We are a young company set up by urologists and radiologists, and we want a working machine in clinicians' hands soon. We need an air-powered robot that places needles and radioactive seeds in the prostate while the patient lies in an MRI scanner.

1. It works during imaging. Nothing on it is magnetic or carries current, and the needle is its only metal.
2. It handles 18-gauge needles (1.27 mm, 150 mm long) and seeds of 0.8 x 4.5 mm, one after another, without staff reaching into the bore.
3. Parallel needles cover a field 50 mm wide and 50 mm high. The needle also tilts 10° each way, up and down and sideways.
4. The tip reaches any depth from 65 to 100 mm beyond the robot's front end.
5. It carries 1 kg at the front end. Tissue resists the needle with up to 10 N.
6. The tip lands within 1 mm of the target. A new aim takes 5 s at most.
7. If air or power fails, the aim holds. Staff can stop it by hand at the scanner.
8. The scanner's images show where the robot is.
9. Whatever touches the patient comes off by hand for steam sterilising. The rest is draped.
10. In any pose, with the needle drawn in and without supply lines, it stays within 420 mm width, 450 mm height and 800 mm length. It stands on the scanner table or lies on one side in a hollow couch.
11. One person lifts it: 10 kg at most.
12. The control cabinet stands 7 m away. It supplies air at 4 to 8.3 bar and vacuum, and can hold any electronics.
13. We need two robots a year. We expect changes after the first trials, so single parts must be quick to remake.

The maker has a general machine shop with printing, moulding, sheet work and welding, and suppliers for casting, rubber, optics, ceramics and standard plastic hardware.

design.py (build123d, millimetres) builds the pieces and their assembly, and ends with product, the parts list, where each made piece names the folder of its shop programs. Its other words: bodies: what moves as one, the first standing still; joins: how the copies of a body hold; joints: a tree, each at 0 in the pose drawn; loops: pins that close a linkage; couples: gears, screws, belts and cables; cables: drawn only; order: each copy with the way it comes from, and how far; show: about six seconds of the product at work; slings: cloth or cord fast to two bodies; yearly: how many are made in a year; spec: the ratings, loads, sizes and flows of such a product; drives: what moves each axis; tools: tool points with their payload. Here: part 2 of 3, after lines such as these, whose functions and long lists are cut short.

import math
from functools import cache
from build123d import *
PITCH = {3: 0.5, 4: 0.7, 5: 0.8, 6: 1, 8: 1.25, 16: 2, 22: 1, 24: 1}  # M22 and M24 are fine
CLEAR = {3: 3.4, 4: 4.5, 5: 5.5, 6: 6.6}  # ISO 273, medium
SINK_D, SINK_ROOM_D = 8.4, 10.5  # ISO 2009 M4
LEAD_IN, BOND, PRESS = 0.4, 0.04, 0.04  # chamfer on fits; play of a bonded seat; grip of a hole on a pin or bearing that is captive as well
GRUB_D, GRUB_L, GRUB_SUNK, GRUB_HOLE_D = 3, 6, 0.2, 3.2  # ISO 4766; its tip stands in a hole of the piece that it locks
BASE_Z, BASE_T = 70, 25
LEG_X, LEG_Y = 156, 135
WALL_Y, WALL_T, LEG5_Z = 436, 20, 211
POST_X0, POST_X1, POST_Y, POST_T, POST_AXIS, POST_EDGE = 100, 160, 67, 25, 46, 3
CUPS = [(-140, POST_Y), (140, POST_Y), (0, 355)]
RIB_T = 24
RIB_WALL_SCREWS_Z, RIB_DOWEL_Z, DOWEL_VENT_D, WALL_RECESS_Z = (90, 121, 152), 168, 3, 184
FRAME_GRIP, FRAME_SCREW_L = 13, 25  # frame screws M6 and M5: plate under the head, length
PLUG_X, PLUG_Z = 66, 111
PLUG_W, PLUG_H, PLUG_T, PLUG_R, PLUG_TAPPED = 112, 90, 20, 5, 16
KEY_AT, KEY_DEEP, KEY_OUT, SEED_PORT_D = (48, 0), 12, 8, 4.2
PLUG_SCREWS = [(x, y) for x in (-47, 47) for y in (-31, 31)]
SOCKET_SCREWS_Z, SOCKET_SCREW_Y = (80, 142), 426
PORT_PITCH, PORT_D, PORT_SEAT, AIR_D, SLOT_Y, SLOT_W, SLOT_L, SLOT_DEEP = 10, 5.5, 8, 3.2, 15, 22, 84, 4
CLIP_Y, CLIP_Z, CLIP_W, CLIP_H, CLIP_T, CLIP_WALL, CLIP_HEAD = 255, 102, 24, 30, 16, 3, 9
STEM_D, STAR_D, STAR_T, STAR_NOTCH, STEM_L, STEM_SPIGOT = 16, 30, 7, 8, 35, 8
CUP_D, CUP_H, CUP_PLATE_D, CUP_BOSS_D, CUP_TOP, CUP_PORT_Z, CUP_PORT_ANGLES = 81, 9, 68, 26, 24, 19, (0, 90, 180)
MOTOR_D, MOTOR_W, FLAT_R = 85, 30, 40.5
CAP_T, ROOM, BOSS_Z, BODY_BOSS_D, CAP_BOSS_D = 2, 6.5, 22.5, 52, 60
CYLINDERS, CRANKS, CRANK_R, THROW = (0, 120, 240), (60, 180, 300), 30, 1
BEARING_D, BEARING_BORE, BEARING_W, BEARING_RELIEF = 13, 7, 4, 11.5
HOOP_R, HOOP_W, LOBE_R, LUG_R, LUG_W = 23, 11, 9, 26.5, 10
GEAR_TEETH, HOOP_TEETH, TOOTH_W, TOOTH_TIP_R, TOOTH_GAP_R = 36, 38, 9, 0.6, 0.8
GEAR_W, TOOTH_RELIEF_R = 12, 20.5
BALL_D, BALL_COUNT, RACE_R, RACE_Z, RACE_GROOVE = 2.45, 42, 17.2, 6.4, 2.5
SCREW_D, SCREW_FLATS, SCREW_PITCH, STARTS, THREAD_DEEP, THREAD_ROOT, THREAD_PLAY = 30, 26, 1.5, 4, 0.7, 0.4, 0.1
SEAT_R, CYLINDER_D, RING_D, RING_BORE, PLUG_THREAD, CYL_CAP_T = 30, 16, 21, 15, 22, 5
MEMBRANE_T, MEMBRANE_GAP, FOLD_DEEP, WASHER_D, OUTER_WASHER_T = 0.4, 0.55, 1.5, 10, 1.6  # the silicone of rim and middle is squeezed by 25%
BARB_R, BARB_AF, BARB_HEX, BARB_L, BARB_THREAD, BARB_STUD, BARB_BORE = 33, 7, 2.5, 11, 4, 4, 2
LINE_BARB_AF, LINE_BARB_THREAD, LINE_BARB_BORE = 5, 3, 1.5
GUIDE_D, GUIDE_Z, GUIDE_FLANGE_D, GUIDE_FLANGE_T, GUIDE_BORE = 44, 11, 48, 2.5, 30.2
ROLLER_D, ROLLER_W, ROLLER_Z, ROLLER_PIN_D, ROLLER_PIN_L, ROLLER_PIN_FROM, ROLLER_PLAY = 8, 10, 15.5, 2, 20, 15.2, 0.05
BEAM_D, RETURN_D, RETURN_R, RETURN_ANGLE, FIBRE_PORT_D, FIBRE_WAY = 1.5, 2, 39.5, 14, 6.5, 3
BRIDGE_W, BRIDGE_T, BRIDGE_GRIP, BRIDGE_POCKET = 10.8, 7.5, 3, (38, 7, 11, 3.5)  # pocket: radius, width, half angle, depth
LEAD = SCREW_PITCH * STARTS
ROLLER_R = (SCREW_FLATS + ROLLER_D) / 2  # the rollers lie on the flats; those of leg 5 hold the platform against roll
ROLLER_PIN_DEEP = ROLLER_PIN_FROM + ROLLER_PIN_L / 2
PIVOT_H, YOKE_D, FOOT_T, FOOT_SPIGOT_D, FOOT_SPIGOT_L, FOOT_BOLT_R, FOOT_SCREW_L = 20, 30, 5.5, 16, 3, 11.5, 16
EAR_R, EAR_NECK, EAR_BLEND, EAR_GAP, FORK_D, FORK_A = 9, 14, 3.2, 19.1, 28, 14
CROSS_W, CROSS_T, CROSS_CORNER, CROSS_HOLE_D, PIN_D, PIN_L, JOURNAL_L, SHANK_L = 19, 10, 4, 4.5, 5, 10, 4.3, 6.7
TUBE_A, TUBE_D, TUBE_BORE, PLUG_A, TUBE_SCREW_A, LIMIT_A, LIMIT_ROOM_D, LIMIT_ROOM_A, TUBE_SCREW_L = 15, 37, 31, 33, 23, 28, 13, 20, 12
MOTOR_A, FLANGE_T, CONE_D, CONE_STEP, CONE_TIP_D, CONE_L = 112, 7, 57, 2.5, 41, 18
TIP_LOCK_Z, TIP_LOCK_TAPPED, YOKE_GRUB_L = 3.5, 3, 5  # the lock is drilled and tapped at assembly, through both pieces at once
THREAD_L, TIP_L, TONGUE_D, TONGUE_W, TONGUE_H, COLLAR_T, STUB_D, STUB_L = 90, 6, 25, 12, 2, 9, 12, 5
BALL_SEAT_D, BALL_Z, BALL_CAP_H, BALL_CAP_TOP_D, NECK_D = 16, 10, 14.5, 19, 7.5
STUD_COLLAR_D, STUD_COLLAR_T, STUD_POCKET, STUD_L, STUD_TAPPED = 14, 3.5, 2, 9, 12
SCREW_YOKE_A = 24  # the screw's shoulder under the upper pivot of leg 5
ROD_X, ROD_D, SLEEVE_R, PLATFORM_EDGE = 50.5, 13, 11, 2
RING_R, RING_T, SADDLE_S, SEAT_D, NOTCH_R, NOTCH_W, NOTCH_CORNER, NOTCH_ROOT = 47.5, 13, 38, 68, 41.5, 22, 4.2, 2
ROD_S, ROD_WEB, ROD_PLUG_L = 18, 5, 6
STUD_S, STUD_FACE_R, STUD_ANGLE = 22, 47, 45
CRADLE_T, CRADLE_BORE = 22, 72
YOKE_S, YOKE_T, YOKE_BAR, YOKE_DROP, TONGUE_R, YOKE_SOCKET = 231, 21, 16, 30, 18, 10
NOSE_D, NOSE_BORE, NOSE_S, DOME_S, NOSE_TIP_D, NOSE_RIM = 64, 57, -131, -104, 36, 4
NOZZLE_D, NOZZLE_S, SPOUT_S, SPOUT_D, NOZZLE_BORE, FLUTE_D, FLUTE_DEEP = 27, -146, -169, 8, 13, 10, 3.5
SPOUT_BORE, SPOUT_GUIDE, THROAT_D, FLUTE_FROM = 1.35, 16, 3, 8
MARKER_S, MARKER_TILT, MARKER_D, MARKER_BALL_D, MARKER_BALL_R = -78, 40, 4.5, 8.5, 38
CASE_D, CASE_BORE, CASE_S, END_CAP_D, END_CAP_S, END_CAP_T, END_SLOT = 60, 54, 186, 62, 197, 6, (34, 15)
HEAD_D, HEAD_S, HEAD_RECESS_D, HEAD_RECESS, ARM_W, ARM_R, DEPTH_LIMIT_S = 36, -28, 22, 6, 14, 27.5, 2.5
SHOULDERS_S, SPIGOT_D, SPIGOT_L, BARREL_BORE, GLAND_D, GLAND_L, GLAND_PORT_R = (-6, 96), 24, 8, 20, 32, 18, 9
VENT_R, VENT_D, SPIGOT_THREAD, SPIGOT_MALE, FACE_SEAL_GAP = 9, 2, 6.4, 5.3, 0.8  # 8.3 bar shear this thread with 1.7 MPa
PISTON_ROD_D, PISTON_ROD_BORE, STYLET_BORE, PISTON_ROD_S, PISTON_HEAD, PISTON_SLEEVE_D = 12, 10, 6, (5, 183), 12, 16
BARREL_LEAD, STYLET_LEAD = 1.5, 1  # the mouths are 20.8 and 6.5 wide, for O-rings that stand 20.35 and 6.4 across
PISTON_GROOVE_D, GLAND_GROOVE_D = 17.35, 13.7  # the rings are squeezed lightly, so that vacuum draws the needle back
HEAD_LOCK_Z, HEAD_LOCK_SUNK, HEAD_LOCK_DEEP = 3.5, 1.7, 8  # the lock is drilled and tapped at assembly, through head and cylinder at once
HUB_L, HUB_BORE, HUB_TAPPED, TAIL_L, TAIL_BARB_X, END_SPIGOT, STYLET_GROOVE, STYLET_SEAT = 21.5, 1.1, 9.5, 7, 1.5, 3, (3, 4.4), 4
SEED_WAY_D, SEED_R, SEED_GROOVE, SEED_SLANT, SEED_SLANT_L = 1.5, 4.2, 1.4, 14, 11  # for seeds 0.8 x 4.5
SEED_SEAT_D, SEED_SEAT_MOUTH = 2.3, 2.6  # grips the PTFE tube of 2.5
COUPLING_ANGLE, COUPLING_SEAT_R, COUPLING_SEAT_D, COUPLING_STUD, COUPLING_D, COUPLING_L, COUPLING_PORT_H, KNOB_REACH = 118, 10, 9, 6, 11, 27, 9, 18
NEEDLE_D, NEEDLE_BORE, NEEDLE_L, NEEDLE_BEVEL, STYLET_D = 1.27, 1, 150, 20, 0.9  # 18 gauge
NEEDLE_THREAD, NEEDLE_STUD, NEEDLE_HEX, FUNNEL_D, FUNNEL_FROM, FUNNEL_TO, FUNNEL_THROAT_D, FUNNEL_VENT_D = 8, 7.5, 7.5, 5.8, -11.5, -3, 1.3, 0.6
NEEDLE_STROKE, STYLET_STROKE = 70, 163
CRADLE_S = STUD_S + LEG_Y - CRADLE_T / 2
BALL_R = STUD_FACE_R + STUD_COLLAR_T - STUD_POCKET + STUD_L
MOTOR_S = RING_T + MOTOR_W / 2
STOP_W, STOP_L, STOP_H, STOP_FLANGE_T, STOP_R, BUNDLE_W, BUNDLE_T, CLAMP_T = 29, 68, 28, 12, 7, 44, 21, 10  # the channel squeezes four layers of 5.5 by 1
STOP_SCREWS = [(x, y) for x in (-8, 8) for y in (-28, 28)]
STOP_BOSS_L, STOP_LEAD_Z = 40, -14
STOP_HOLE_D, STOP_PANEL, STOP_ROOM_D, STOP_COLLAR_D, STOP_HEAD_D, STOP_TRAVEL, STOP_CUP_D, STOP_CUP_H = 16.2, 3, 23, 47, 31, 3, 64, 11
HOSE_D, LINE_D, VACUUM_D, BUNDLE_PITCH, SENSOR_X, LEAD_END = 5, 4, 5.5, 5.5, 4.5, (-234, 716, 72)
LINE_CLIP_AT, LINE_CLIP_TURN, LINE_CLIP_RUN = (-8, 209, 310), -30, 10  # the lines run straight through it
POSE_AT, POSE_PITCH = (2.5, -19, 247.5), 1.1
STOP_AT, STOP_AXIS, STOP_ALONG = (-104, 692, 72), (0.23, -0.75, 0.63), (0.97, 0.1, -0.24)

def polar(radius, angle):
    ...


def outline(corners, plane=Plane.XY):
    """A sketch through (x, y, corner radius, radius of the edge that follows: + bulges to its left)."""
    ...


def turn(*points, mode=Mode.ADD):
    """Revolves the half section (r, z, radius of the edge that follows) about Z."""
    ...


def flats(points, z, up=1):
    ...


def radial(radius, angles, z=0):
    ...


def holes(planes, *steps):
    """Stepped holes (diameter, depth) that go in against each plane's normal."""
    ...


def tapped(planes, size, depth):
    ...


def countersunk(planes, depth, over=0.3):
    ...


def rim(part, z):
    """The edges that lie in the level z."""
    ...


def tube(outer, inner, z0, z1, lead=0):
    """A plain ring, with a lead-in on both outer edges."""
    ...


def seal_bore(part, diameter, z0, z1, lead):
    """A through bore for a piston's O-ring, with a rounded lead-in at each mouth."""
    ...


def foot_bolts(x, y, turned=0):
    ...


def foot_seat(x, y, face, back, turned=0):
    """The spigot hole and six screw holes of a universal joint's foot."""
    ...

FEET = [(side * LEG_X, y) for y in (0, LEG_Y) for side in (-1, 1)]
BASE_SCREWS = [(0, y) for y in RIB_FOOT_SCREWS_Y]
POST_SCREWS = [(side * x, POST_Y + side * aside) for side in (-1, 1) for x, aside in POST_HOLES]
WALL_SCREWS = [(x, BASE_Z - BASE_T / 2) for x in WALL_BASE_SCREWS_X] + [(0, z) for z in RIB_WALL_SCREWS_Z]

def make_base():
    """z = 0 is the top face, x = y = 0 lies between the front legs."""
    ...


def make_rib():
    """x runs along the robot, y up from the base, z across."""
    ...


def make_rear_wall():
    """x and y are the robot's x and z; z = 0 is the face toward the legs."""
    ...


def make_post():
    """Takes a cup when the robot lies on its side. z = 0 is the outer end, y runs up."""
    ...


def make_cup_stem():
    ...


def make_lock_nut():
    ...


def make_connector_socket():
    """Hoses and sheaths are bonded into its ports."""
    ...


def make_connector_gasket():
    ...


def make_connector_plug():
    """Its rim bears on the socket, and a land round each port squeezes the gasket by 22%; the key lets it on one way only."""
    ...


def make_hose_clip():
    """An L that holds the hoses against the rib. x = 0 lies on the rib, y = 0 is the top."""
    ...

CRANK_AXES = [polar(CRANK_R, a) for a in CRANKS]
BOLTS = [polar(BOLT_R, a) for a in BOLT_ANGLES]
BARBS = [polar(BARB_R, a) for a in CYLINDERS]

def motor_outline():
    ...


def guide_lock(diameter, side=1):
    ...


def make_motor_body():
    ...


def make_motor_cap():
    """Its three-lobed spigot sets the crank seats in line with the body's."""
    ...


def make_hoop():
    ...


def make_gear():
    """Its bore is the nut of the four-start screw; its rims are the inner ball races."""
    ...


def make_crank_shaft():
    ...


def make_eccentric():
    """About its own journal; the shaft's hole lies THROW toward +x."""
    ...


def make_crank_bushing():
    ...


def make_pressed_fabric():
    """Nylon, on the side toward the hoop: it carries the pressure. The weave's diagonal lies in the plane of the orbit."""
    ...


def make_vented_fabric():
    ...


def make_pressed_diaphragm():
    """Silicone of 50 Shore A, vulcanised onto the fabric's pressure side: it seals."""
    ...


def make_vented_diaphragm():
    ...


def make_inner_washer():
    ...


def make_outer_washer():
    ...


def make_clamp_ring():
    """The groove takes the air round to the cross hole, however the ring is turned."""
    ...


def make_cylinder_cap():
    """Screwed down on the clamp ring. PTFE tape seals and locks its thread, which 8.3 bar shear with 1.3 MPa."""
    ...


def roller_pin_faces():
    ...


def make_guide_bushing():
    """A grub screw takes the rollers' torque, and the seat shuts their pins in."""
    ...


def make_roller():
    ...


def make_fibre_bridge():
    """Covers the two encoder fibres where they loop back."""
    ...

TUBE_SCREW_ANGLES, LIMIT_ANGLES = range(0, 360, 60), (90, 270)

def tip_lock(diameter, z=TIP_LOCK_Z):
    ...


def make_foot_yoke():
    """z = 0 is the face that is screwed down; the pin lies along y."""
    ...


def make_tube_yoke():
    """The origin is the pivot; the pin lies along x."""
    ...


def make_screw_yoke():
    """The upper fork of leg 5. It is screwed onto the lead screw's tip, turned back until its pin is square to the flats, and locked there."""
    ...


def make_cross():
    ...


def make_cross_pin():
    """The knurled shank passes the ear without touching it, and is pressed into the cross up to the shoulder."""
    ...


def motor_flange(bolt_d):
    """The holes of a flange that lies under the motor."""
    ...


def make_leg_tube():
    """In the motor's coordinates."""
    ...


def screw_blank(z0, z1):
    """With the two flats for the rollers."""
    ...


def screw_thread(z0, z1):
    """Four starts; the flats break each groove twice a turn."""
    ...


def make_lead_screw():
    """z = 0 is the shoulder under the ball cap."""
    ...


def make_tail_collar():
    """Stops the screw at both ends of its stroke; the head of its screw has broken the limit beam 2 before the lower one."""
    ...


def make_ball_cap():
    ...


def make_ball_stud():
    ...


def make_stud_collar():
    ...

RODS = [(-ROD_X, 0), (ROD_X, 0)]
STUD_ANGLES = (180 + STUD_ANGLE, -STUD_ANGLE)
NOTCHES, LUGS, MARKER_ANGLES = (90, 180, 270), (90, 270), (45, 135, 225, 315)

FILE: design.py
STUD_SINK_R = MOTOR_D / 2 + 0.4
FLUTES = [polar((NOZZLE_D + FLUTE_D) / 2 - FLUTE_DEEP, 60 * k) for k in range(6)]


def ring_outline():
    lean = math.degrees(math.acos((RING_R - SLEEVE_R) / ROD_X))
    (x, y), (dx, dy) = polar(RING_R, lean), polar(SLEEVE_R, lean)
    return outline([(ROD_X + dx, -dy, 0, -SLEEVE_R), (ROD_X + dx, dy), (x, y, 0, -RING_R), (-x, y), (-ROD_X - dx, dy, 0, -SLEEVE_R), (-ROD_X - dx, -dy), (-x, -y, 0, -RING_R), (x, -y)])


def saddle_outline():
    """The lower half of the ring with both sleeves, open upward."""
    with BuildSketch() as sketch:
        add(ring_outline())
        Rectangle(4 * ROD_X, 2 * RING_R, align=(Align.CENTER, Align.MIN), mode=Mode.SUBTRACT)
        with Locations(*RODS):
            Circle(SLEEVE_R)
        Circle(MOTOR_D / 2 + 0.2, mode=Mode.SUBTRACT)
    return sketch.sketch


def stud_sinks(s):
    return [Plane(p.origin, z_dir=-p.z_dir) for p in radial(STUD_SINK_R, STUD_ANGLES, -s)]


def stud_seats(s, bore):
    holes(radial(STUD_FACE_R + 2, STUD_ANGLES, -s), (STUD_COLLAR_D + 0.1, 2))
    over, deep = (SINK_ROOM_D - SINK_D) / 2, STUD_SINK_R - bore / 2 + 1
    countersunk(stud_sinks(s), RING_R - STUD_SINK_R, over)
    holes([p.offset(deep) for p in stud_sinks(s)], (SINK_ROOM_D, deep - over))


def seat_outline(angles, play=0):
    """The injector's seat, with a notch for a lug at each angle."""
    r, tip = SEAT_D / 2 - play, NOTCH_R - play
    with BuildSketch() as sketch:
        with Locations(*[Rot(0, 0, angle) for angle in angles]):
            Rectangle(tip + 1, NOTCH_W - 2 * play, align=(Align.MIN, Align.CENTER))
        Circle(tip, mode=Mode.INTERSECT)
        Circle(r)
        for radius, size in ((tip, NOTCH_CORNER - play), (r, NOTCH_ROOT + play)):
            corners = [v for v in sketch.vertices() if abs(math.hypot(v.X, v.Y) - radius) < 0.01]
            fillet([v for v in corners if any(abs(abs(v.X * polar(1, a)[1] - v.Y * polar(1, a)[0]) - NOTCH_W / 2 + play) < 0.01 for a in angles)], size)
    return sketch.sketch


def make_front_ring():
    with BuildPart() as ring:
        extrude(ring_outline(), -RING_T)
        fillet(rim(ring, 0), PLATFORM_EDGE)
        extrude(Pos(0, 0, -RING_T) * saddle_outline(), RING_T - SADDLE_S, dir=(0, 0, 1))
        extrude(seat_outline(NOTCHES), -RING_T, mode=Mode.SUBTRACT)
        holes(flats(RODS, 0), (CLEAR[5], SADDLE_S), (ROD_D, ROD_S - ROD_WEB))
        holes(flats(RODS, -SADDLE_S, -1), (ROD_D, SADDLE_S - ROD_S))
        tapped(flats([BOLTS[k] for k in (0, 2, 3, 5)], -RING_T, -1), 4, 9.2)
        stud_seats(STUD_S, MOTOR_D + 0.4)
    return ring.part


def make_cradle():
    with BuildPart() as cradle:
        extrude(cradle_outline(), -CRADLE_T, dir=(0, 0, 1))
        fillet(rim(cradle, 0) + rim(cradle, -CRADLE_T), PLATFORM_EDGE)
        holes(flats(RODS, 0), (ROD_D, CRADLE_T))
        stud_seats(CRADLE_T / 2, CRADLE_BORE)
    return cradle.part


def cradle_outline():
    lean, r = math.degrees(math.acos((RING_R - SLEEVE_R) / ROD_X)), CRADLE_BORE / 2
    inner_lean = math.degrees(math.acos((r + SLEEVE_R) / ROD_X))
    (x, y), (dx, dy), (ix, iy) = polar(RING_R, lean), polar(SLEEVE_R, lean), polar(r, inner_lean)
    (ex, ey), top = polar(SLEEVE_R, inner_lean), SLEEVE_R
    return outline([(ROD_X + dx, -dy, 0, -top), (ROD_X, top, 0, -top), (ROD_X - ex, ey), (ix, -iy, 0, r), (-ix, -iy), (ex - ROD_X, ey, 0, -top), (-ROD_X, top, 0, -top),
                    (-ROD_X - dx, -dy), (-x, -y, 0, -RING_R), (x, -y)])


def yoke_outline():
    with BuildSketch() as sketch:
        Rectangle(2 * ROD_X, YOKE_BAR)
        with Locations(*RODS, (0, 0)):
            Circle(SLEEVE_R)
        Rectangle(2 * TONGUE_R, YOKE_DROP, align=(Align.CENTER, Align.MAX))
        with Locations((0, -YOKE_DROP)):
            Circle(TONGUE_R)
        fillet([v for v in sketch.vertices() if abs(abs(v.Y) - YOKE_BAR / 2) < 0.01], 4.2)
    return sketch.sketch


def coupling_seat():
    x, y = polar(COUPLING_SEAT_R, COUPLING_ANGLE)
    return Plane((ROD_X + x, y, -YOKE_SOCKET - ROD_WEB / 2), x_dir=(0, 0, 1), z_dir=(*polar(1, COUPLING_ANGLE), 0))


def make_rear_yoke():
    with BuildPart() as yoke:
        extrude(yoke_outline(), -YOKE_T)
        fillet(rim(yoke, 0) + rim(yoke, -YOKE_T), PLATFORM_EDGE)
        holes(flats(RODS, 0), (CLEAR[5], YOKE_T), (ROD_D, YOKE_SOCKET))
        holes(flats(RODS, -YOKE_T, -1), (ROD_D, YOKE_T - YOKE_SOCKET - ROD_WEB))
        holes(flats([(0, 0)], 0), (ROD_D, YOKE_T))
        foot_seat(0, -YOKE_DROP, -YOKE_T, 0, 30)
        holes([coupling_seat().offset(2)], (COUPLING_SEAT_D, 2), (4, COUPLING_SEAT_R + 1))
    return yoke.part


def make_rod():
    length = YOKE_S + YOKE_SOCKET - ROD_S
    with BuildPart() as rod:
        tube(ROD_D - BOND, 0, -length, 0, LEAD_IN)
        tapped(flats([(0, 0)], 0) + flats([(0, 0)], -length, -1), 5, 13)
    return rod.part


def make_rod_plug():
    """Knurled, and pressed in over the rod's screw."""
    with BuildPart() as plug:
        tube(ROD_D + 0.08, 0, -ROD_PLUG_L, 0, LEAD_IN)
    return plug.part


# ================================================================ seed injector, in the platform's coordinates
def make_nose():
    r, inner, collar, tip = NOSE_D / 2, NOSE_BORE / 2, SEAT_D / 2 - 0.04, NOSE_TIP_D / 2
    boss_end, dome = BOSS_Z - MOTOR_S + 0.3, -NOSE_S - NOSE_RIM
    with BuildPart() as nose:
        turn((CAP_BOSS_D / 2 + 0.05, -RING_T), (collar, -RING_T), (collar, 0), (r, 2), (r, -DOME_S, -27), (tip, dome), (tip, -NOSE_S), (SPIGOT_D / 2, -NOSE_S),
             (SPIGOT_D / 2, dome - 4), (tip - 2, dome - 4), (inner, -DOME_S), (inner, boss_end), (CAP_BOSS_D / 2 + 0.05, boss_end))
        with BuildSketch(Plane.XY.offset(-RING_T)):
            add(seat_outline(LUGS, 0.1))
            Circle(collar - 1, mode=Mode.SUBTRACT)
        extrude(amount=RING_T - 2)
        holes(flats([BOLTS[1], BOLTS[4]], -2), (4, RING_T))
        holes(radial(r, MARKER_ANGLES, -MARKER_S), (3, 2.2))
        holes(radial(collar, [180], -DEPTH_LIMIT_S), (RETURN_D, collar - inner + 1))  # for the fibres of the depth limit
    return nose.part


def make_nozzle():
    r, spigot, face, top = NOZZLE_D / 2, SPIGOT_D / 2, -NOSE_S, -NOZZLE_S
    with BuildPart() as nozzle:
        turn((NOZZLE_BORE / 2, face - 8), (spigot - 0.6, face - 8), (spigot, face - 7.4), (spigot, face - 1.5), (spigot - 0.8, face - 1.5), (spigot - 0.8, face), (r, face), (r, top - 5, -4),
             (r - 3, top - 1.5), (SPOUT_D / 2 + 2.5, top + 1, 3), (SPOUT_D / 2 + 0.6, top + 3.5), (SPOUT_D / 2, -SPOUT_S - 2, -2), (SPOUT_D / 2 - 2, -SPOUT_S), (SPOUT_BORE / 2, -SPOUT_S), (SPOUT_BORE / 2, -SPOUT_S - SPOUT_GUIDE), (THROAT_D / 2, -SPOUT_S - SPOUT_GUIDE), (THROAT_D / 2, top - 3), (NOZZLE_BORE / 2, top - 3))
        with BuildPart(mode=Mode.PRIVATE) as flute:
            turn((0, top - FLUTE_FROM, -FLUTE_D / 2), (FLUTE_D / 2, top - FLUTE_FROM + FLUTE_D / 2), (FLUTE_D / 2, top + 5), (0, top + 5))
        with Locations(*FLUTES):
            add(flute.part, mode=Mode.SUBTRACT)
    return nozzle.part


def make_rear_case():
    """In the depth motor's coordinates."""
    under, end = -MOTOR_W / 2 - FLANGE_T, MOTOR_S - CASE_S
    with BuildPart() as case:
        extrude(Pos(0, 0, under) * motor_outline(), FLANGE_T)
        tube(CASE_D, 0, end, under)
        turn((0, 0), (GUIDE_FLANGE_D / 2 - 4, 0), (GUIDE_FLANGE_D / 2 - 4, under - 4), (CASE_BORE / 2, under - 4), (CASE_BORE / 2, end), (0, end), mode=Mode.SUBTRACT)
        motor_flange(CLEAR[4])
    return case.part


def make_end_cap():
    r, spigot, length = END_CAP_D / 2, CASE_BORE / 2 - BOND / 2, END_CAP_S - CASE_S
    with BuildPart() as cap:
        turn((0, -length), (r - 3, -length, -3), (r, 3 - length), (r, 0), (spigot, 0), (spigot, 6 - LEAD_IN), (spigot - LEAD_IN, 6), (spigot - 3, 6), (spigot - 3, END_CAP_T - length), (0, END_CAP_T - length))
        with BuildSketch():
            SlotOverall(*END_SLOT, rotation=90)
        extrude(amount=-length, mode=Mode.SUBTRACT)
    return cap.part


def head_lock(diameter):
    return radial(diameter / 2, [270], HEAD_LOCK_Z - SHOULDERS_S[0])


def make_needle_cylinder():
    """The depth motor's screw, bored for the needle piston."""
    (front, rear), r, end = (-s for s in SHOULDERS_S), SPIGOT_D / 2, SPIGOT_L - FACE_SEAL_GAP
    with BuildPart() as cylinder:
        screw_blank(rear, front)
        for z, out in ((front, 1), (rear, -1)):
            turn(*[(x, z + out * h) for x, h in ((0, 0), (r - 0.7, 0), (r - 0.7, 1.5), (r, 1.5), (r, SPIGOT_MALE - 0.6), (r - 0.6, SPIGOT_MALE), (r - 0.6, end), (0, end))])
        seal_bore(cylinder, BARREL_BORE, rear - end, front + end, BARREL_LEAD)
        holes(head_lock(SPIGOT_D), (GRUB_D, HEAD_LOCK_DEEP))
        screw_thread(rear, front)
    return cylinder.part


def head_outline():
    with BuildSketch() as sketch:
        Circle(HEAD_D / 2)
        Rectangle(ARM_R - 1, ARM_W, align=(Align.MAX, Align.CENTER))
        fillet([v for v in sketch.vertices() if abs(abs(v.Y) - ARM_W / 2) < 0.01], 3.2)
    return sketch.sketch


def make_cylinder_head():
    """Its arm is the flag of the depth limit, which it reaches 3 before the rear stop. It is screwed on, turned back until the arm faces the limit port, and locked there."""
    front, rear = -HEAD_S, -SHOULDERS_S[0]
    with BuildPart() as head:
        tube(HEAD_D, 0, rear, front)
        fillet(rim(head, front), 2)
        extrude(Pos(0, 0, rear) * head_outline(), front - rear - HEAD_RECESS)
        holes(flats([(0, 0)], front), (HEAD_RECESS_D, HEAD_RECESS), (PISTON_ROD_D + 0.1, front - rear))
        holes(flats([(0, 0)], rear, -1), (SPIGOT_D, SPIGOT_THREAD), (SPIGOT_D - 1, SPIGOT_L))
        holes(flats([(0, -VENT_R)], front), (VENT_D, front - rear))  # vent
        holes(head_lock(HEAD_D), (GRUB_D, HEAD_LOCK_DEEP))
    return head.part


def make_gland():
    front = -SHOULDERS_S[1]
    with BuildPart() as gland:
        tube(GLAND_D, PISTON_ROD_D + 0.1, front - GLAND_L, front, LEAD_IN)
        holes(flats([(0, 0)], front), (SPIGOT_D, SPIGOT_THREAD), (SPIGOT_D - 1, SPIGOT_L))
        holes(flats([(0, 0)], front - SPIGOT_L - 2), (GLAND_GROOVE_D, 1.4))
        holes(flats([(0, GLAND_PORT_R)], front - GLAND_L, -1), (LINE_BARB_BORE, GLAND_L - SPIGOT_L))
        tapped(flats([(0, GLAND_PORT_R)], front - GLAND_L, -1), LINE_BARB_THREAD, BARB_STUD + 1)
    return gland.part


# With the stylet drawn back, a puff of air brings a seed down the hose, through the tail plug, along the groove under the piston rod's wall and down
# the hub's slanted way into the needle's funnel. The air leaves by the vent at the end of its throat, and the stylet pushes the seed out to the tip.
def make_piston_rod():
    with BuildPart() as rod:
        tube(PISTON_ROD_D, PISTON_ROD_BORE, -PISTON_ROD_S[1], -PISTON_ROD_S[0], LEAD_IN)
    return rod.part


def make_stylet_cylinder():
    """Bonded into the piston rod, which closes its groove. A wire through the seeds' way sets hub and tail plug in line while the bond cures."""
    r = PISTON_ROD_BORE / 2 - BOND
    with BuildPart() as cylinder:
        tube(2 * r, 0, -PISTON_ROD_S[1], -PISTON_ROD_S[0], LEAD_IN)
        seal_bore(cylinder, STYLET_BORE, -PISTON_ROD_S[1], -PISTON_ROD_S[0], STYLET_LEAD)
        with Locations((-r, 0, 0)):
            Box(2 * SEED_GROOVE, SEED_WAY_D, 3 * PISTON_ROD_S[1], mode=Mode.SUBTRACT)
    return cylinder.part


PISTON_L = SHOULDERS_S[1] - SHOULDERS_S[0] + 2 * SPIGOT_L - NEEDLE_STROKE
STYLET_PISTON_L = PISTON_ROD_S[1] - PISTON_ROD_S[0] - 2 * END_SPIGOT - STYLET_STROKE
NEEDLE_S = SPOUT_S + NEEDLE_L


def make_needle_piston():
    r, groove = BARREL_BORE / 2 - 0.05, PISTON_GROOVE_D / 2
    with BuildPart() as piston:
        turn((PISTON_ROD_D / 2 + 0.025, 0), (r - LEAD_IN, 0), (r, LEAD_IN), (r, 5), (groove, 5), (groove, 7), (r, 7), (r, PISTON_HEAD - LEAD_IN), (r - LEAD_IN, PISTON_HEAD),
             (PISTON_SLEEVE_D / 2, PISTON_HEAD), (PISTON_SLEEVE_D / 2, PISTON_L), (PISTON_ROD_D / 2 + 0.025, PISTON_L))
    return piston.part


def rod_end(head):
    r, outer = STYLET_BORE / 2 - BOND / 2, PISTON_ROD_D / 2 - 0.05
    turn((0, -END_SPIGOT), (r - LEAD_IN, -END_SPIGOT), (r, LEAD_IN - END_SPIGOT), (r, 0), (outer, 0), (outer, head - LEAD_IN), (outer - LEAD_IN, head), (0, head))


def seed_slant():
    return Plane((-SEED_R, 0, 0), z_dir=(-math.sin(math.radians(SEED_SLANT)), 0, -math.cos(math.radians(SEED_SLANT))))


def make_needle_hub():
    """With the nozzle off and the needle fired, the needle can be unscrewed from it."""
    with BuildPart() as hub:
        rod_end(HUB_L)
        holes(flats([(0, 0)], HUB_L), (HUB_BORE, HUB_L + END_SPIGOT))
        tapped(flats([(0, 0)], HUB_L), NEEDLE_THREAD, HUB_TAPPED)
        holes([seed_slant().offset(0.5)], (SEED_WAY_D, SEED_SLANT_L + 0.5))
    return hub.part


def make_tail_plug():
    with BuildPart() as plug:
        rod_end(TAIL_L)
        holes(flats([(TAIL_BARB_X, 0)], TAIL_L), (LINE_BARB_BORE, TAIL_L + END_SPIGOT))
        tapped(flats([(TAIL_BARB_X, 0)], TAIL_L), LINE_BARB_THREAD, BARB_STUD + 1)
        holes(flats([(-SEED_R, 0)], TAIL_L), (SEED_WAY_D, TAIL_L), (SEED_SEAT_D, TAIL_L - 2))
        chamfer([e for e in rim(plug, TAIL_L) if abs(e.radius - SEED_SEAT_D / 2) < 1e-3], (SEED_SEAT_MOUTH - SEED_SEAT_D) / 2)
    return plug.part


def make_stylet_piston():
    r, groove, (low, high), end = STYLET_BORE / 2 - 0.05, STYLET_BORE / 2 - 0.82, STYLET_GROOVE, STYLET_PISTON_L
    with BuildPart() as piston:
        turn((0, 0), (r - LEAD_IN, 0), (r, LEAD_IN), (r, low), (groove, low), (groove, high), (r, high), (r, end - LEAD_IN), (r - LEAD_IN, end), (0, end))
        holes(flats([(0, 0)], end), (STYLET_D + 0.05, STYLET_SEAT))
    return piston.part


# ================================================================ stop button's clamp: z along the button, x along the bundle
def make_stop_housing():
    with BuildPart() as housing:
        with BuildSketch(Plane.XY.offset(-STOP_H)):
            RectangleRounded(STOP_W, STOP_L, STOP_R)
        extrude(amount=STOP_FLANGE_T)
        with BuildSketch():
            RectangleRounded(STOP_W, STOP_BOSS_L, STOP_R)
        extrude(amount=-STOP_H)
        holes(flats([(0, 0)], -STOP_H, -1), (STOP_ROOM_D, STOP_H - STOP_PANEL), (STOP_HOLE_D, STOP_H))
        holes(flats(STOP_SCREWS, 0), (CLEAR[4], STOP_H))
        holes(radial(STOP_W / 2, [180], STOP_LEAD_Z), (PORT_D, STOP_W / 2))
    return housing.part


def make_stop_clamp():
    with BuildPart() as clamp:
        with BuildSketch():
            RectangleRounded(STOP_W, STOP_L, STOP_R)
        extrude(amount=-BUNDLE_T - CLAMP_T)
        Box(STOP_W, BUNDLE_W, 2 * BUNDLE_T, mode=Mode.SUBTRACT)
        tapped(flats(STOP_SCREWS, 0), 4, 10)
        holes(flats([(0, 0)], -BUNDLE_T), (STEM_SPIGOT, CLAMP_T))
    return clamp.part


# ================================================================ bought parts
HEADS = {"pan": {3: (5.6, 2.4), 4: (8, 3.1), 5: (9.5, 3.7)}, "button": {3: (5.7, 1.65)}, "socket": {3: (5.5, 3), 4: (7, 4), 5: (8.5, 5), 6: (10, 6)}}


def make_screw(head, size, length):
    r, tip = size / 2, 0.6 * PITCH[size]
    shank = [(0, -length), (r - tip, -length), (r, tip - length)]
    with BuildPart() as screw:
        if head == "slotted":
            turn(*shank, (r, r - SINK_D / 2), (SINK_D / 2, 0), (0, 0))
            Box(SINK_D, 1.2, 2.2, mode=Mode.SUBTRACT)
        elif head == "grub":
            turn(*shank, (r, 0), (0, 0))
            Box(size, 0.4, 1.6, mode=Mode.SUBTRACT)
        else:
            across, high = HEADS[head][size]
            crown = (across / 2 - 0.5, high) if head == "socket" else (0.3 * across, high)
            turn(*shank, (r, 0), (across / 2, 0), (across / 2, high - 0.5) if head == "socket" else (across / 2, 0.3 * high, -high), crown, (0, high))
            with BuildSketch(Plane.XY.offset(high)):
                if head == "pan":
                    Rectangle(size, size / 4)
                    Rectangle(size / 4, size)
                else:
                    RegularPolygon(0.4 * size if head == "socket" else size / 3, 6, major_radius=False)
            extrude(amount=-0.55 * high, mode=Mode.SUBTRACT)
    return screw.part


def make_pin(diameter, length):
    with BuildPart() as pin:
        tube(diameter, 0, 0, length, diameter / 10)
    return pin.part


def make_nut():
    with BuildPart() as nut:
        with BuildSketch():
            RegularPolygon(3.5, 6, major_radius=False)
            Circle(2, mode=Mode.SUBTRACT)
        extrude(amount=3.2)
    return nut.part


def make_barb(size, across_flats, bore):
    stem = bore / 2 + 0.7
    with BuildPart() as barb:
        with BuildSketch():
            RegularPolygon(across_flats / 2, 6, major_radius=False)
        extrude(amount=BARB_HEX)
        turn((0, -BARB_STUD), (size / 2, -BARB_STUD), (size / 2, 0), (stem, BARB_HEX), (stem, BARB_L - 4), (1.3 * stem, BARB_L - 4), (stem - 0.2, BARB_L), (0, BARB_L))
        Cylinder(bore / 2, 2 * BARB_L, mode=Mode.SUBTRACT)
    return barb.part


def make_ferrule():
    with BuildPart() as ferrule:
        with BuildSketch():
            RegularPolygon(BARB_AF / 2, 6, major_radius=False)
        extrude(amount=BARB_HEX)
        tube(BARB_THREAD, 0, -TUBE_SCREW_L, BARB_HEX + 1)
        Cylinder(BARB_BORE / 2, 2 * TUBE_SCREW_L, mode=Mode.SUBTRACT)
    return ferrule.part


def make_line_clip():
    with BuildPart() as clip:
        with BuildSketch():
            SlotOverall(2 * LINE_D + 2.4, LINE_D + 2.4)
            SlotOverall(2 * LINE_D + 0.4, LINE_D + 0.4, mode=Mode.SUBTRACT)
            Rectangle(LINE_D / 2, LINE_D, align=(Align.CENTER, Align.MIN), mode=Mode.SUBTRACT)
        extrude(amount=0.75 * LINE_D, both=True)
    return clip.part


def make_bearing_ring(outer, inner):
    with BuildPart() as ring:
        tube(outer, inner, 0, BEARING_W)
    return ring.part


def make_ball_row():
    """Sapphire and PTFE balls in turn, with no cage."""
    with BuildPart() as row:
        with PolarLocations(RACE_R, BALL_COUNT):
            Sphere(BALL_D / 2)
    return row.part


def make_o_ring(bore, cord):
    with BuildPart() as ring:
        Torus((bore + cord) / 2, cord / 2)
    return ring.part


def make_suction_cup(diameter, height):
    r = diameter / 2
    with BuildPart() as cup:
        turn((r - 6, 0), (r - 2.5, 0, -2.5), (r, 2.5, -2.5), (r - 2, 5), (r - 7, height), (9, height), (9, height - 3), (r - 14, height - 4))
    return cup.part


def make_cup_plate():
    r, boss = CUP_PLATE_D / 2, CUP_BOSS_D / 2
    with BuildPart() as plate:
        turn((0, CUP_H), (r, CUP_H), (r, CUP_H + 2, -2), (r - 2, CUP_H + 4), (boss, CUP_H + 6), (boss, CUP_TOP), (STEM_SPIGOT / 2, CUP_TOP), (STEM_SPIGOT / 2, CUP_TOP - 10), (0, CUP_TOP - 10))
        holes(radial(boss, CUP_PORT_ANGLES, CUP_PORT_Z), (BARB_THREAD, 5.5), (BARB_BORE, 7))
        holes(flats([polar(boss - 6, a) for a in CUP_PORT_ANGLES], CUP_H, -1), (1.5, CUP_PORT_Z - CUP_H))
    return plate.part


def make_stop_cup():
    r = STOP_CUP_D / 2
    with BuildPart() as cup:
        turn((0, 8), (STEM_SPIGOT / 2, 8), (STEM_SPIGOT / 2, 0), (10, 0), (r - 2, 4 - STOP_CUP_H), (r - 2, 2 - STOP_CUP_H), (0, 2 - STOP_CUP_H))
    return cup.part


def make_stop_cup_lip():
    r = STOP_CUP_D / 2
    with BuildPart() as lip:
        turn((0, 2 - STOP_CUP_H), (r, 2 - STOP_CUP_H), (r, -2 - STOP_CUP_H), (r - 4, -2 - STOP_CUP_H), (r - 10, -STOP_CUP_H), (0, -STOP_CUP_H))
    return lip.part


def make_stop_switch():
    """Fibre-optic switch for a 16 mm panel hole, with its collar."""
    with BuildPart() as switch:
        turn((0, -20), (8, -20), (8, 0), (STOP_COLLAR_D / 2, 0), (STOP_COLLAR_D / 2, 1), (12, 1), (12, 9), (5, 9), (5, -2), (0, -2))
    return switch.part


def make_stop_nut():
    with BuildPart() as nut:
        tube(21, 16, -STOP_PANEL - 4, -STOP_PANEL)
    return nut.part


def make_stop_button():
    r = STOP_HEAD_D / 2
    with BuildPart() as button:
        turn((0, 2), (4.95, 2), (4.95, 9 + STOP_TRAVEL), (r, 9 + STOP_TRAVEL), (r, 18, -2), (r - 2, 20, -90), (0, 21))
    return button.part


def make_marker_ring():
    """A soft tube of contrast liquid, bonded round the nose in a slanted plane."""
    r = NOSE_D / 2 + MARKER_D / 2 - 0.6
    slant = Plane((0, 0, -MARKER_S)).rotated((MARKER_TILT, 0, 0))
    with BuildPart() as marker:
        path = Edge.make_ellipse(r, r / math.cos(math.radians(MARKER_TILT)), slant)
        with BuildSketch(Plane(path @ 0, z_dir=path % 0)):
            Circle(MARKER_D / 2)
        sweep(path=path)
        Cylinder(NOSE_D / 2 + 0.02, 4 * -MARKER_S, mode=Mode.SUBTRACT)
    return marker.part


def make_marker_ball():
    """On its peg, which is bonded into the nose."""
    with BuildPart() as ball:
        Sphere(MARKER_BALL_D / 2)
        tube(3 - BOND, 0, NOSE_D / 2 - 2 - MARKER_BALL_R, 0)
    return ball.part


def make_line_coupling():
    """The lines from the connector enter at its back; those of the injector plug into its top."""
    with BuildPart() as coupling:
        turn((0, -COUPLING_STUD), (2, -COUPLING_STUD), (2, 0), (COUPLING_SEAT_D / 2 - 0.7, 0), (COUPLING_D / 2, 3), (COUPLING_D / 2, COUPLING_L - 1), (COUPLING_D / 2 - 1, COUPLING_L), (0, COUPLING_L))
        with Locations(Plane((0, 0, COUPLING_PORT_H), z_dir=(-1, 0, 0))):
            Cylinder(COUPLING_D / 2 - 0.5, COUPLING_D, align=(Align.CENTER, Align.CENTER, Align.MIN))
        with BuildPart(mode=Mode.PRIVATE) as knob:
            turn((0, 0), (4.8, 0), (4.8, 9), (3, 9), (3, KNOB_REACH - 4), (5, KNOB_REACH - 4), (5, KNOB_REACH), (0, KNOB_REACH))
        add(Plane((0, 0, COUPLING_PORT_H), z_dir=(1, 0.8, 0)) * knob.part)
    return coupling.part


def make_needle():
    with BuildPart() as needle:
        tube(NEEDLE_D, NEEDLE_BORE, 0, NEEDLE_L)
        split(bisect_by=Plane((0, -NEEDLE_D / 2 - 0.01, NEEDLE_L), z_dir=(0, *polar(1, NEEDLE_BEVEL))), keep=Keep.BOTTOM)
    return needle.part


def make_needle_ferrule():
    """Moulded on the needle. Its funnel leads the seed into a throat that holds it in line with the stylet."""
    r, mouth, nose = NEEDLE_THREAD / 2, PISTON_ROD_S[0] - HUB_L - NEEDLE_S, FUNNEL_D / 2 + 0.4
    with BuildPart() as ferrule:
        with BuildSketch():
            RegularPolygon(r + 0.5, 6, major_radius=False)
        extrude(amount=NEEDLE_HEX)
        turn((0, FUNNEL_FROM), (nose, FUNNEL_FROM), (nose, -NEEDLE_STUD), (r, -NEEDLE_STUD), (r, 0), (0, 0))
        turn((0, FUNNEL_FROM), (FUNNEL_D / 2, FUNNEL_FROM), (FUNNEL_THROAT_D / 2, FUNNEL_TO), (FUNNEL_THROAT_D / 2, mouth - 0.5), (NEEDLE_BORE / 2, mouth),
             (NEEDLE_D / 2, mouth), (NEEDLE_D / 2, NEEDLE_HEX), (0, NEEDLE_HEX), mode=Mode.SUBTRACT)
        holes(radial(r + 1, [270], mouth - 1), (FUNNEL_VENT_D, r + 1))
    return ferrule.part

# ================================================================ where things stand
FLIP = Rot(180, 0, 0)
BASE = Pos(0, 0, BASE_Z)
RIB = Location(Plane((0, 0, BASE_Z), x_dir=(0, 1, 0), z_dir=(1, 0, 0)))
WALL = Pos(0, WALL_Y, 0) * Rot(90, 0, 0)
PLUG = Location(Plane((PLUG_X, WALL_Y + WALL_T, PLUG_Z), x_dir=(-1, 0, 0), z_dir=(0, 1, 0)))
POSTS = [Location(Plane((side * POST_X1, POST_Y, BASE_Z), x_dir=(0, side, 0), z_dir=(side, 0, 0))) for side in (-1, 1)]
CLIPS = [Location(Plane((side * RIB_T / 2, CLIP_Y, CLIP_Z), x_dir=(side, 0, 0), z_dir=(0, -side, 0))) for side in (-1, 1)]
CUP_PLACES = [Pos(x, y, 0) for x, y in CUPS]
PLATFORM = Pos(POSE_AT) * Rot(90 - POSE_PITCH, 0, 0)
STOP = Location(Plane(STOP_AT, z_dir=STOP_AXIS, x_dir=Vector(STOP_AXIS).cross(Vector(STOP_ALONG)).cross(Vector(STOP_AXIS))))


def point(place, *local):
    return (place * Pos(*local)).position


def way(place, *local):
    return point(place, *local) - place.position


def places(frame, planes):
    return [frame * Location(plane) for plane in planes]


def pivot(foot, toward):
    """The cross and the fork of a universal joint whose shaft points at a place."""
    centre, pin = point(foot, 0, 0, PIVOT_H), way(foot, 0, 1, 0)
    along = (toward - centre).normalized()
    across = pin.cross(along).normalized()
    return Location(Plane(centre, x_dir=across, z_dir=across.cross(pin))), Location(Plane(centre, x_dir=across, z_dir=along))


# legs 1 to 4: front left, front right, rear left, rear right; leg 5 lies along the needle; the sixth foot is on the platform
FOOT_PLACES = [BASE * Pos(x, y, 0) * Rot(0, 0, 180 if x < 0 else 0) for x, y in FEET] + [WALL * Pos(0, LEG5_Z, 0) * Rot(0, 0, 90),
                                                                                         PLATFORM * Pos(0, -YOKE_DROP, -YOKE_S - YOKE_T) * Rot(0, 0, 90) * FLIP]
STUDS = [place for s in (STUD_S, STUD_S + LEG_Y) for place in places(PLATFORM, radial(STUD_FACE_R, STUD_ANGLES, -s))]
TIPS = [point(stud, 0, 0, BALL_R - STUD_FACE_R) for stud in STUDS] + [point(FOOT_PLACES[5], 0, 0, PIVOT_H)]
CROSSES, FORKS = zip(*map(pivot, FOOT_PLACES, TIPS + [point(FOOT_PLACES[4], 0, 0, PIVOT_H)]))
SHOULDERS_A = [(tip - fork.position).length - (BALL_Z if k < 4 else SCREW_YOKE_A) for k, (tip, fork) in enumerate(zip(TIPS, FORKS))]
LIMIT_SIDES = [LIMIT_ANGLES[::1 if way(fork, 0, 1, 0).dot(Vector(-1, -1, 0)) > 0 else -1] for fork in FORKS[:5]]  # the ferrule faces the front, the reflector the back; on leg 5 they face left and right
LOCK_SIDES = [back for _, back in LIMIT_SIDES[:4]] + [90 if way(FORKS[4], 0, 1, 0).dot(way(FORKS[5], 0, 1, 0)) > 0 else 270]
SCREWS = [fork * Pos(0, 0, a) * Rot(0, 0, side - 90) for fork, a, side in zip(FORKS, SHOULDERS_A, LOCK_SIDES)]
LEG_RANGES = [(PLUG_A + COLLAR_T - tail, MOTOR_A - GEAR_W / 2 - tail) for tail in (a - THREAD_L for a in SHOULDERS_A)]  # the collar between yoke and nut
DEPTH_RANGE = (SHOULDERS_S[0] - MOTOR_S + BOSS_Z, SHOULDERS_S[1] - MOTOR_S - BOSS_Z)  # head and gland meet the guide bushings
MOTORS = [fork * Pos(0, 0, MOTOR_A) for fork in FORKS[:5]] + [PLATFORM * Pos(0, 0, -MOTOR_S)]
THREAD_STARTS_Z = [a - MOTOR_A for a in SHOULDERS_A] + [MOTOR_S - SHOULDERS_S[0]]
GEAR_PLACES = [motor * Rot(0, 0, round(-z % SCREW_PITCH / LEAD * GEAR_TEETH) * 360 / GEAR_TEETH) for motor, z in zip(MOTORS, THREAD_STARTS_Z)]  # turned on by whole teeth until the nut fits
ORBIT = Pos(-THROW, 0, 0)  # the first cylinder has pushed the hoop over
CRANK_PLACES = [motor * Pos(x, y, 0) for motor in MOTORS for x, y in CRANK_AXES]
CAP_PLACES = [place for motor in MOTORS for place in places(motor, radial(FLAT_R, CYLINDERS))]
SEAT_PLACES = [place for motor in MOTORS for place in places(motor, radial(SEAT_R, CYLINDERS))]
PRESSED_PLACES = SEAT_PLACES[0::3]
VENTED_PLACES = [place * Rot(0, 0, angle) for pair in zip(SEAT_PLACES[1::3], SEAT_PLACES[2::3]) for place, angle in zip(pair, (180, 0))]
LUG_PLACES = [place for motor in MOTORS for place in places(motor * ORBIT, radial(LUG_R, CYLINDERS))]
SIDES = [motor * side for motor in MOTORS for side in (FLIP, Location())]
BEARINGS = [place for crank in CRANK_PLACES for place in (crank * Pos(0, 0, -ROOM - BEARING_W), crank * ORBIT * Pos(0, 0, -HOOP_W / 2),
                                                           crank * ORBIT * Pos(0, 0, HOOP_W / 2 - BEARING_W), crank * Pos(0, 0, ROOM))]
ROLLERS = [side * Pos(x, 0, ROLLER_Z) * Rot(90, 0, 0) for side in SIDES for x in (ROLLER_R, -ROLLER_R)]
MOTOR_BARBS = [place for motor in MOTORS for place in places(motor, flats(BARBS, -MOTOR_W / 2, -1))]
GUIDE_LOCKS = [side * Location(guide_lock(BODY_BOSS_D - 2 * GRUB_SUNK)[0]) for side in SIDES]
TIP_LOCKS = [place * Location(tip_lock(outer - 2 * GRUB_SUNK)[0]) for place, outer in zip([*SCREWS[:4], FORKS[5] * Pos(0, 0, SCREW_YOKE_A - 2 * TIP_LOCK_Z)], [SCREW_D] * 4 + [FORK_D])]
HEAD_LOCK = PLATFORM * Location(head_lock(HEAD_D - 2 * HEAD_LOCK_SUNK)[0])
LIMIT_FERRULES, REFLECTORS = zip(*[places(fork, radial(TUBE_D / 2, sides, LIMIT_A)) for fork, sides in zip(FORKS, LIMIT_SIDES)])
CUP_PORTS = [places(cup, radial(CUP_BOSS_D / 2, CUP_PORT_ANGLES, CUP_PORT_Z)) for cup in CUP_PLACES]
CUP_BARBS, CUP_PLUGS = ([CUP_PORTS[cup][port] for cup, port in ports] for ports in (((0, 0), (0, 1), (1, 2), (2, 0), (2, 2)), ((0, 2), (1, 0), (1, 1), (2, 1))))
INJECTOR_BARBS = places(PLATFORM, flats([(0, GLAND_PORT_R)], -SHOULDERS_S[1] - GLAND_L, -1) + flats([(TAIL_BARB_X, 0)], -PISTON_ROD_S[1] - TAIL_L, -1))
SEED_INLET = PLATFORM * Pos(-SEED_R, 0, -PISTON_ROD_S[1] - TAIL_L) * FLIP
COUPLING = PLATFORM * Pos(0, 0, -YOKE_S) * Location(coupling_seat())
LINE_CLIP = Pos(LINE_CLIP_AT) * Rot(0, 0, LINE_CLIP_TURN) * Rot(0, 90, 0)
STYLET_PISTON_S = PISTON_ROD_S[1] - END_SPIGOT
STYLET_S = STYLET_PISTON_S - STYLET_PISTON_L + STYLET_SEAT
STYLET_L = STYLET_S - STYLET_STROKE - SPOUT_S  # its stroke ends at the needle's tip

if __name__ == "__main__":
    body, cap, hoop, gear, row = make_motor_body(), make_motor_cap(), make_hoop(), make_gear(), make_ball_row()
    shaft, eccentric, bushing = make_crank_shaft(), make_eccentric(), make_crank_bushing()
    outer_ring, inner_ring = make_bearing_ring(BEARING_D, 10), make_bearing_ring(9.96, BEARING_BORE)
    pressed, vented, pressed_fabric, vented_fabric = make_pressed_diaphragm(), make_vented_diaphragm(), make_pressed_fabric(), make_vented_fabric()
    inner_washer, outer_washer, clamp_ring, cylinder_cap = make_inner_washer(), make_outer_washer(), make_clamp_ring(), make_cylinder_cap()
    guide, roller, roller_pin, bridge = make_guide_bushing(), make_roller(), make_pin(ROLLER_PIN_D, ROLLER_PIN_L), make_fibre_bridge()
    barb, line_barb = make_barb(BARB_THREAD, BARB_AF, BARB_BORE), make_barb(LINE_BARB_THREAD, LINE_BARB_AF, LINE_BARB_BORE)
    foot, tube_yoke, cross, pin, leg_tube = make_foot_yoke(), make_tube_yoke(), make_cross(), make_cross_pin(), make_leg_tube()
    lead_screw, collar, ball_cap, stud, stud_collar = make_lead_screw(), make_tail_collar(), make_ball_cap(), make_ball_stud(), make_stud_collar()
    post, stem, lock_nut, cup, cup_plate, clip = make_post(), make_cup_stem(), make_lock_nut(), make_suction_cup(CUP_D, CUP_H), make_cup_plate(), make_hose_clip()
    rod, rod_plug, marker_ball, ferrule = make_rod(), make_rod_plug(), make_marker_ball(), make_ferrule()
    screw = cache(make_screw)
    assembly = Compound(children=[
        BASE * make_base(),  # Base-1
        RIB * make_rib(),  # Rib-1
        WALL * make_rear_wall(),  # Rear wall-1
        *[place * post for place in POSTS],  # Post
        *[place * cup for place in CUP_PLACES],  # Suction cup
        *[place * cup_plate for place in CUP_PLACES],  # Cup plate
        *[place * Pos(0, 0, CUP_TOP) * stem for place in CUP_PLACES],  # Cup stem
        *[place * Pos(0, 0, BASE_Z - BASE_T - STAR_T) * lock_nut for place in CUP_PLACES],  # Lock nut
        *[place * screw("socket", 6, FRAME_SCREW_L) for place in places(BASE, flats(BASE_SCREWS, -FRAME_GRIP, -1)) + places(WALL, flats(WALL_SCREWS, -FRAME_GRIP, -1))],  # Frame screw
        *[place * screw("socket", 5, FRAME_SCREW_L) for place in places(BASE, flats(POST_SCREWS, -FRAME_GRIP, -1))],  # Post screw
        WALL * Pos(0, RIB_DOWEL_Z, -PIN_L) * make_pin(PIN_D, 2 * PIN_L),  # Wall dowel-1
        PLUG * make_connector_socket(),  # Connector socket-1
        PLUG * Pos(*KEY_AT, -KEY_DEEP) * make_pin(PIN_D, KEY_DEEP + KEY_OUT),  # Connector key-1
        PLUG * make_connector_gasket(),  # Connector gasket-1
        PLUG * make_connector_plug(),  # Connector plug-1
        *[place * screw("socket", 5, 30) for place in places(PLUG, flats(PLUG_SCREWS, PLUG_T - SLOT_DEEP))],  # Plug screw
        *[place * screw("pan", 5, 35) for place in places(RIB, flats([(SOCKET_SCREW_Y, z - BASE_Z) for z in SOCKET_SCREWS_Z], -RIB_T / 2, -1))],  # Socket screw
        *[place * clip for place in CLIPS],  # Hose clip
        CLIPS[0] * Pos(CLIP_T, -CLIP_HEAD / 2, 0) * Rot(0, 90, 0) * screw("pan", 4, 60),  # Clip screw-1
        CLIPS[1] * Pos(CLIP_T, -CLIP_HEAD / 2, 0) * Rot(0, 90, 0) * make_nut(),  # Clip nut-1
        *[place * foot for place in FOOT_PLACES],  # Foot yoke
        *[at * screw("socket", 3, FOOT_SCREW_L) for place in FOOT_PLACES for at in places(place, flats(foot_bolts(0, 0), FOOT_T - FOOT_SCREW_L, -1))],  # Foot screw
        *[place * cross for place in CROSSES],  # Cross
        *[at * pin for place in CROSSES for at in places(place, radial(CROSS_W / 2, (90, 270, 0, 180)))],  # Cross pin
        *[place * tube_yoke for place in FORKS[:5]],  # Tube yoke
        FORKS[5] * make_screw_yoke(),  # Screw yoke-1
        *[place * leg_tube for place in MOTORS[:5]],  # Leg tube
        *[at * screw("slotted", 4, TUBE_SCREW_L) for place in FORKS[:5] for at in places(place, radial(TUBE_D / 2, TUBE_SCREW_ANGLES, TUBE_SCREW_A))],  # Tube screw
        *[place * lead_screw for place in SCREWS],  # Lead screw
        *[place * Pos(0, 0, -THREAD_L) * collar for place in SCREWS],  # Tail collar
        *[place * Pos(0, 0, -THREAD_L - COLLAR_T - STUB_L) * FLIP * screw("pan", 4, 20) for place in SCREWS],  # Collar screw
        *[place * ball_cap for place in SCREWS[:4]],  # Ball cap
        *[place * Pos(0, 0, BALL_R - STUD_FACE_R) * FLIP * stud for place in STUDS],  # Ball stud
        *[place * stud_collar for place in STUDS],  # Stud collar
        *[place * Pos(0, 0, STUD_SINK_R - STUD_FACE_R) * FLIP * screw("slotted", 4, 16) for place in STUDS],  # Stud screw
        *[place * body for place in MOTORS],  # Motor body
        *[place * cap for place in MOTORS],  # Motor cap
        *[place * ORBIT * hoop for place in MOTORS],  # Hoop
        *[place * gear for place in GEAR_PLACES],  # Central gear
        *[place * Pos(0, 0, RACE_Z) * row for place in SIDES],  # Ball row
        *[place * shaft for place in CRANK_PLACES],  # Crank shaft
        *[place * ORBIT * eccentric for place in CRANK_PLACES],  # Eccentric
        *[place * Pos(0, 0, ROOM) * bushing for place in CRANK_PLACES],  # Crank bushing
        *[place * outer_ring for place in BEARINGS],  # Bearing outer ring
        *[place * inner_ring for place in BEARINGS],  # Bearing inner ring
        *[place * pressed for place in PRESSED_PLACES],  # Pressed diaphragm
        *[place * vented for place in VENTED_PLACES],  # Vented diaphragm
        *[place * pressed_fabric for place in PRESSED_PLACES],  # Pressed fabric
        *[place * vented_fabric for place in VENTED_PLACES],  # Vented fabric
        *[place * inner_washer for place in LUG_PLACES],  # Inner washer
        *[place * Pos(0, 0, SEAT_R - LUG_R + MEMBRANE_GAP) * outer_washer for place in LUG_PLACES],  # Outer washer
        *[place * Pos(0, 0, SEAT_R - LUG_R + MEMBRANE_GAP + OUTER_WASHER_T) * screw("button", 3, 10) for place in LUG_PLACES],  # Diaphragm screw
        *[place * Pos(0, 0, MEMBRANE_GAP) * clamp_ring for place in SEAT_PLACES],  # Clamp ring
        *[place * cylinder_cap for place in CAP_PLACES[:15]],  # Cylinder cap
        *[place * cylinder_cap for place in CAP_PLACES[15:]],  # Black cylinder cap
        *[place * guide for place in SIDES],  # Guide bushing
        *[place * roller for place in ROLLERS],  # Roller
        *[at * Pos(0, 0, -ROLLER_PIN_DEEP) * roller_pin for place in SIDES for at in places(place, roller_pin_faces())],  # Roller pin
        *[place * screw("grub", GRUB_D, GRUB_L) for place in [*GUIDE_LOCKS, *TIP_LOCKS[:4], HEAD_LOCK]],  # Grub screw
        TIP_LOCKS[4] * screw("grub", GRUB_D, YOKE_GRUB_L),  # Yoke grub screw-1
        *[place * Pos(0, 0, MOTOR_W / 2) * bridge for place in MOTORS[:5]],  # Fibre bridge
        *[at * screw("pan", 4, MOTOR_W + FLANGE_T) for place in MOTORS[:5] for at in places(place, flats(BOLTS[:2] + BOLTS[4:], MOTOR_W / 2))],  # Motor screw
        *[at * screw("pan", 4, 40) for place in MOTORS[:5] for at in places(place, flats(BOLTS[2:4], MOTOR_W / 2 + BRIDGE_GRIP))],  # Bridge screw
        *[place * barb for place in MOTOR_BARBS],  # Motor barb
        *[place * ferrule for place in LIMIT_FERRULES],  # Limit ferrule
        *[place * screw("pan", 4, TUBE_SCREW_L) for place in REFLECTORS],  # Limit reflector
        *[place * barb for place in CUP_BARBS],  # Cup barb
        *[place * screw("pan", 4, 4) for place in CUP_PLUGS],  # Cup plug
        *[place * line_barb for place in INJECTOR_BARBS],  # Injector barb
        COUPLING * make_line_coupling(),  # Line coupling-1
        LINE_CLIP * make_line_clip(),  # Line clip-1
        PLATFORM * make_front_ring(),  # Front ring-1
        PLATFORM * Pos(0, 0, -CRADLE_S) * make_cradle(),  # Cradle-1
        PLATFORM * Pos(0, 0, -YOKE_S) * make_rear_yoke(),  # Rear yoke-1
        *[place * rod for place in places(PLATFORM, flats(RODS, -ROD_S))],  # Rod
        *[place * rod_plug for place in places(PLATFORM, flats(RODS, 0))],  # Rod plug
        *[place * screw("socket", 5, 16) for place in places(PLATFORM, flats(RODS, ROD_WEB - ROD_S) + flats(RODS, -YOKE_S - YOKE_SOCKET - ROD_WEB, -1))],  # Rod screw
        PLATFORM * make_nose(),  # Nose-1
        PLATFORM * make_nozzle(),  # Nozzle-1
        PLATFORM * make_marker_ring(),  # Marker ring-1
        *[place * marker_ball for place in places(PLATFORM, radial(MARKER_BALL_R, MARKER_ANGLES, -MARKER_S))],  # Marker ball
        MOTORS[5] * make_rear_case(),  # Rear case-1
        *[place * screw("pan", 4, 45) for place in places(MOTORS[5], flats(BOLTS, -MOTOR_W / 2 - FLANGE_T, -1))],  # Injector screw
        PLATFORM * Pos(0, 0, -CASE_S) * make_end_cap(),  # End cap-1
        PLATFORM * make_needle_cylinder(),  # Needle cylinder-1
        PLATFORM * make_cylinder_head(),  # Cylinder head-1
        PLATFORM * make_gland(),  # Gland-1
        PLATFORM * Pos(0, 0, -SHOULDERS_S[1] - SPIGOT_L - 2.7) * make_o_ring(11.6, 1),  # Gland O-ring-1
        PLATFORM * Pos(0, 0, FACE_SEAL_GAP / 2 - SHOULDERS_S[1] - SPIGOT_L) * make_o_ring(21, 1),  # Barrel O-ring-1
        PLATFORM * make_piston_rod(),  # Piston rod-1
        PLATFORM * make_stylet_cylinder(),  # Stylet cylinder-1
        PLATFORM * Pos(0, 0, -SHOULDERS_S[1] - SPIGOT_L) * make_needle_piston(),  # Needle piston-1
        PLATFORM * Pos(0, 0, 6 - SHOULDERS_S[1] - SPIGOT_L) * make_o_ring(17.2, 1.5),  # Piston O-ring-1
        PLATFORM * Pos(0, 0, -PISTON_ROD_S[0]) * make_needle_hub(),  # Needle hub-1
        PLATFORM * Pos(0, 0, -PISTON_ROD_S[1]) * FLIP * make_tail_plug(),  # Tail plug-1
        PLATFORM * Pos(0, 0, -NEEDLE_S) * make_needle(),  # Needle-1
        PLATFORM * Pos(0, 0, HUB_L - PISTON_ROD_S[0]) * make_needle_ferrule(),  # Needle ferrule-1
        PLATFORM * Pos(0, 0, -STYLET_PISTON_S) * make_stylet_piston(),  # Stylet piston-1
        PLATFORM * Pos(0, 0, sum(STYLET_GROOVE) / 2 - STYLET_PISTON_S) * make_o_ring(4.2, 1),  # Stylet O-ring-1
        PLATFORM * Pos(0, 0, -STYLET_S) * make_pin(STYLET_D, STYLET_L),  # Stylet-1
        STOP * make_stop_housing(),  # Stop housing-1
        STOP * Pos(0, 0, -STOP_H) * make_stop_clamp(),  # Stop clamp-1
        *[place * screw("pan", 4, 20) for place in places(STOP, flats(STOP_SCREWS, STOP_FLANGE_T - STOP_H))],  # Stop screw
        STOP * make_stop_switch(),  # Stop switch-1
        STOP * make_stop_nut(),  # Stop switch nut-1
        STOP * make_stop_button(),  # Stop button-1
        STOP * Pos(0, 0, -STOP_H - BUNDLE_T - CLAMP_T) * make_stop_cup(),  # Stop cup plate-1
        STOP * Pos(0, 0, -STOP_H - BUNDLE_T - CLAMP_T) * make_stop_cup_lip(),  # Stop cup-1
    ])
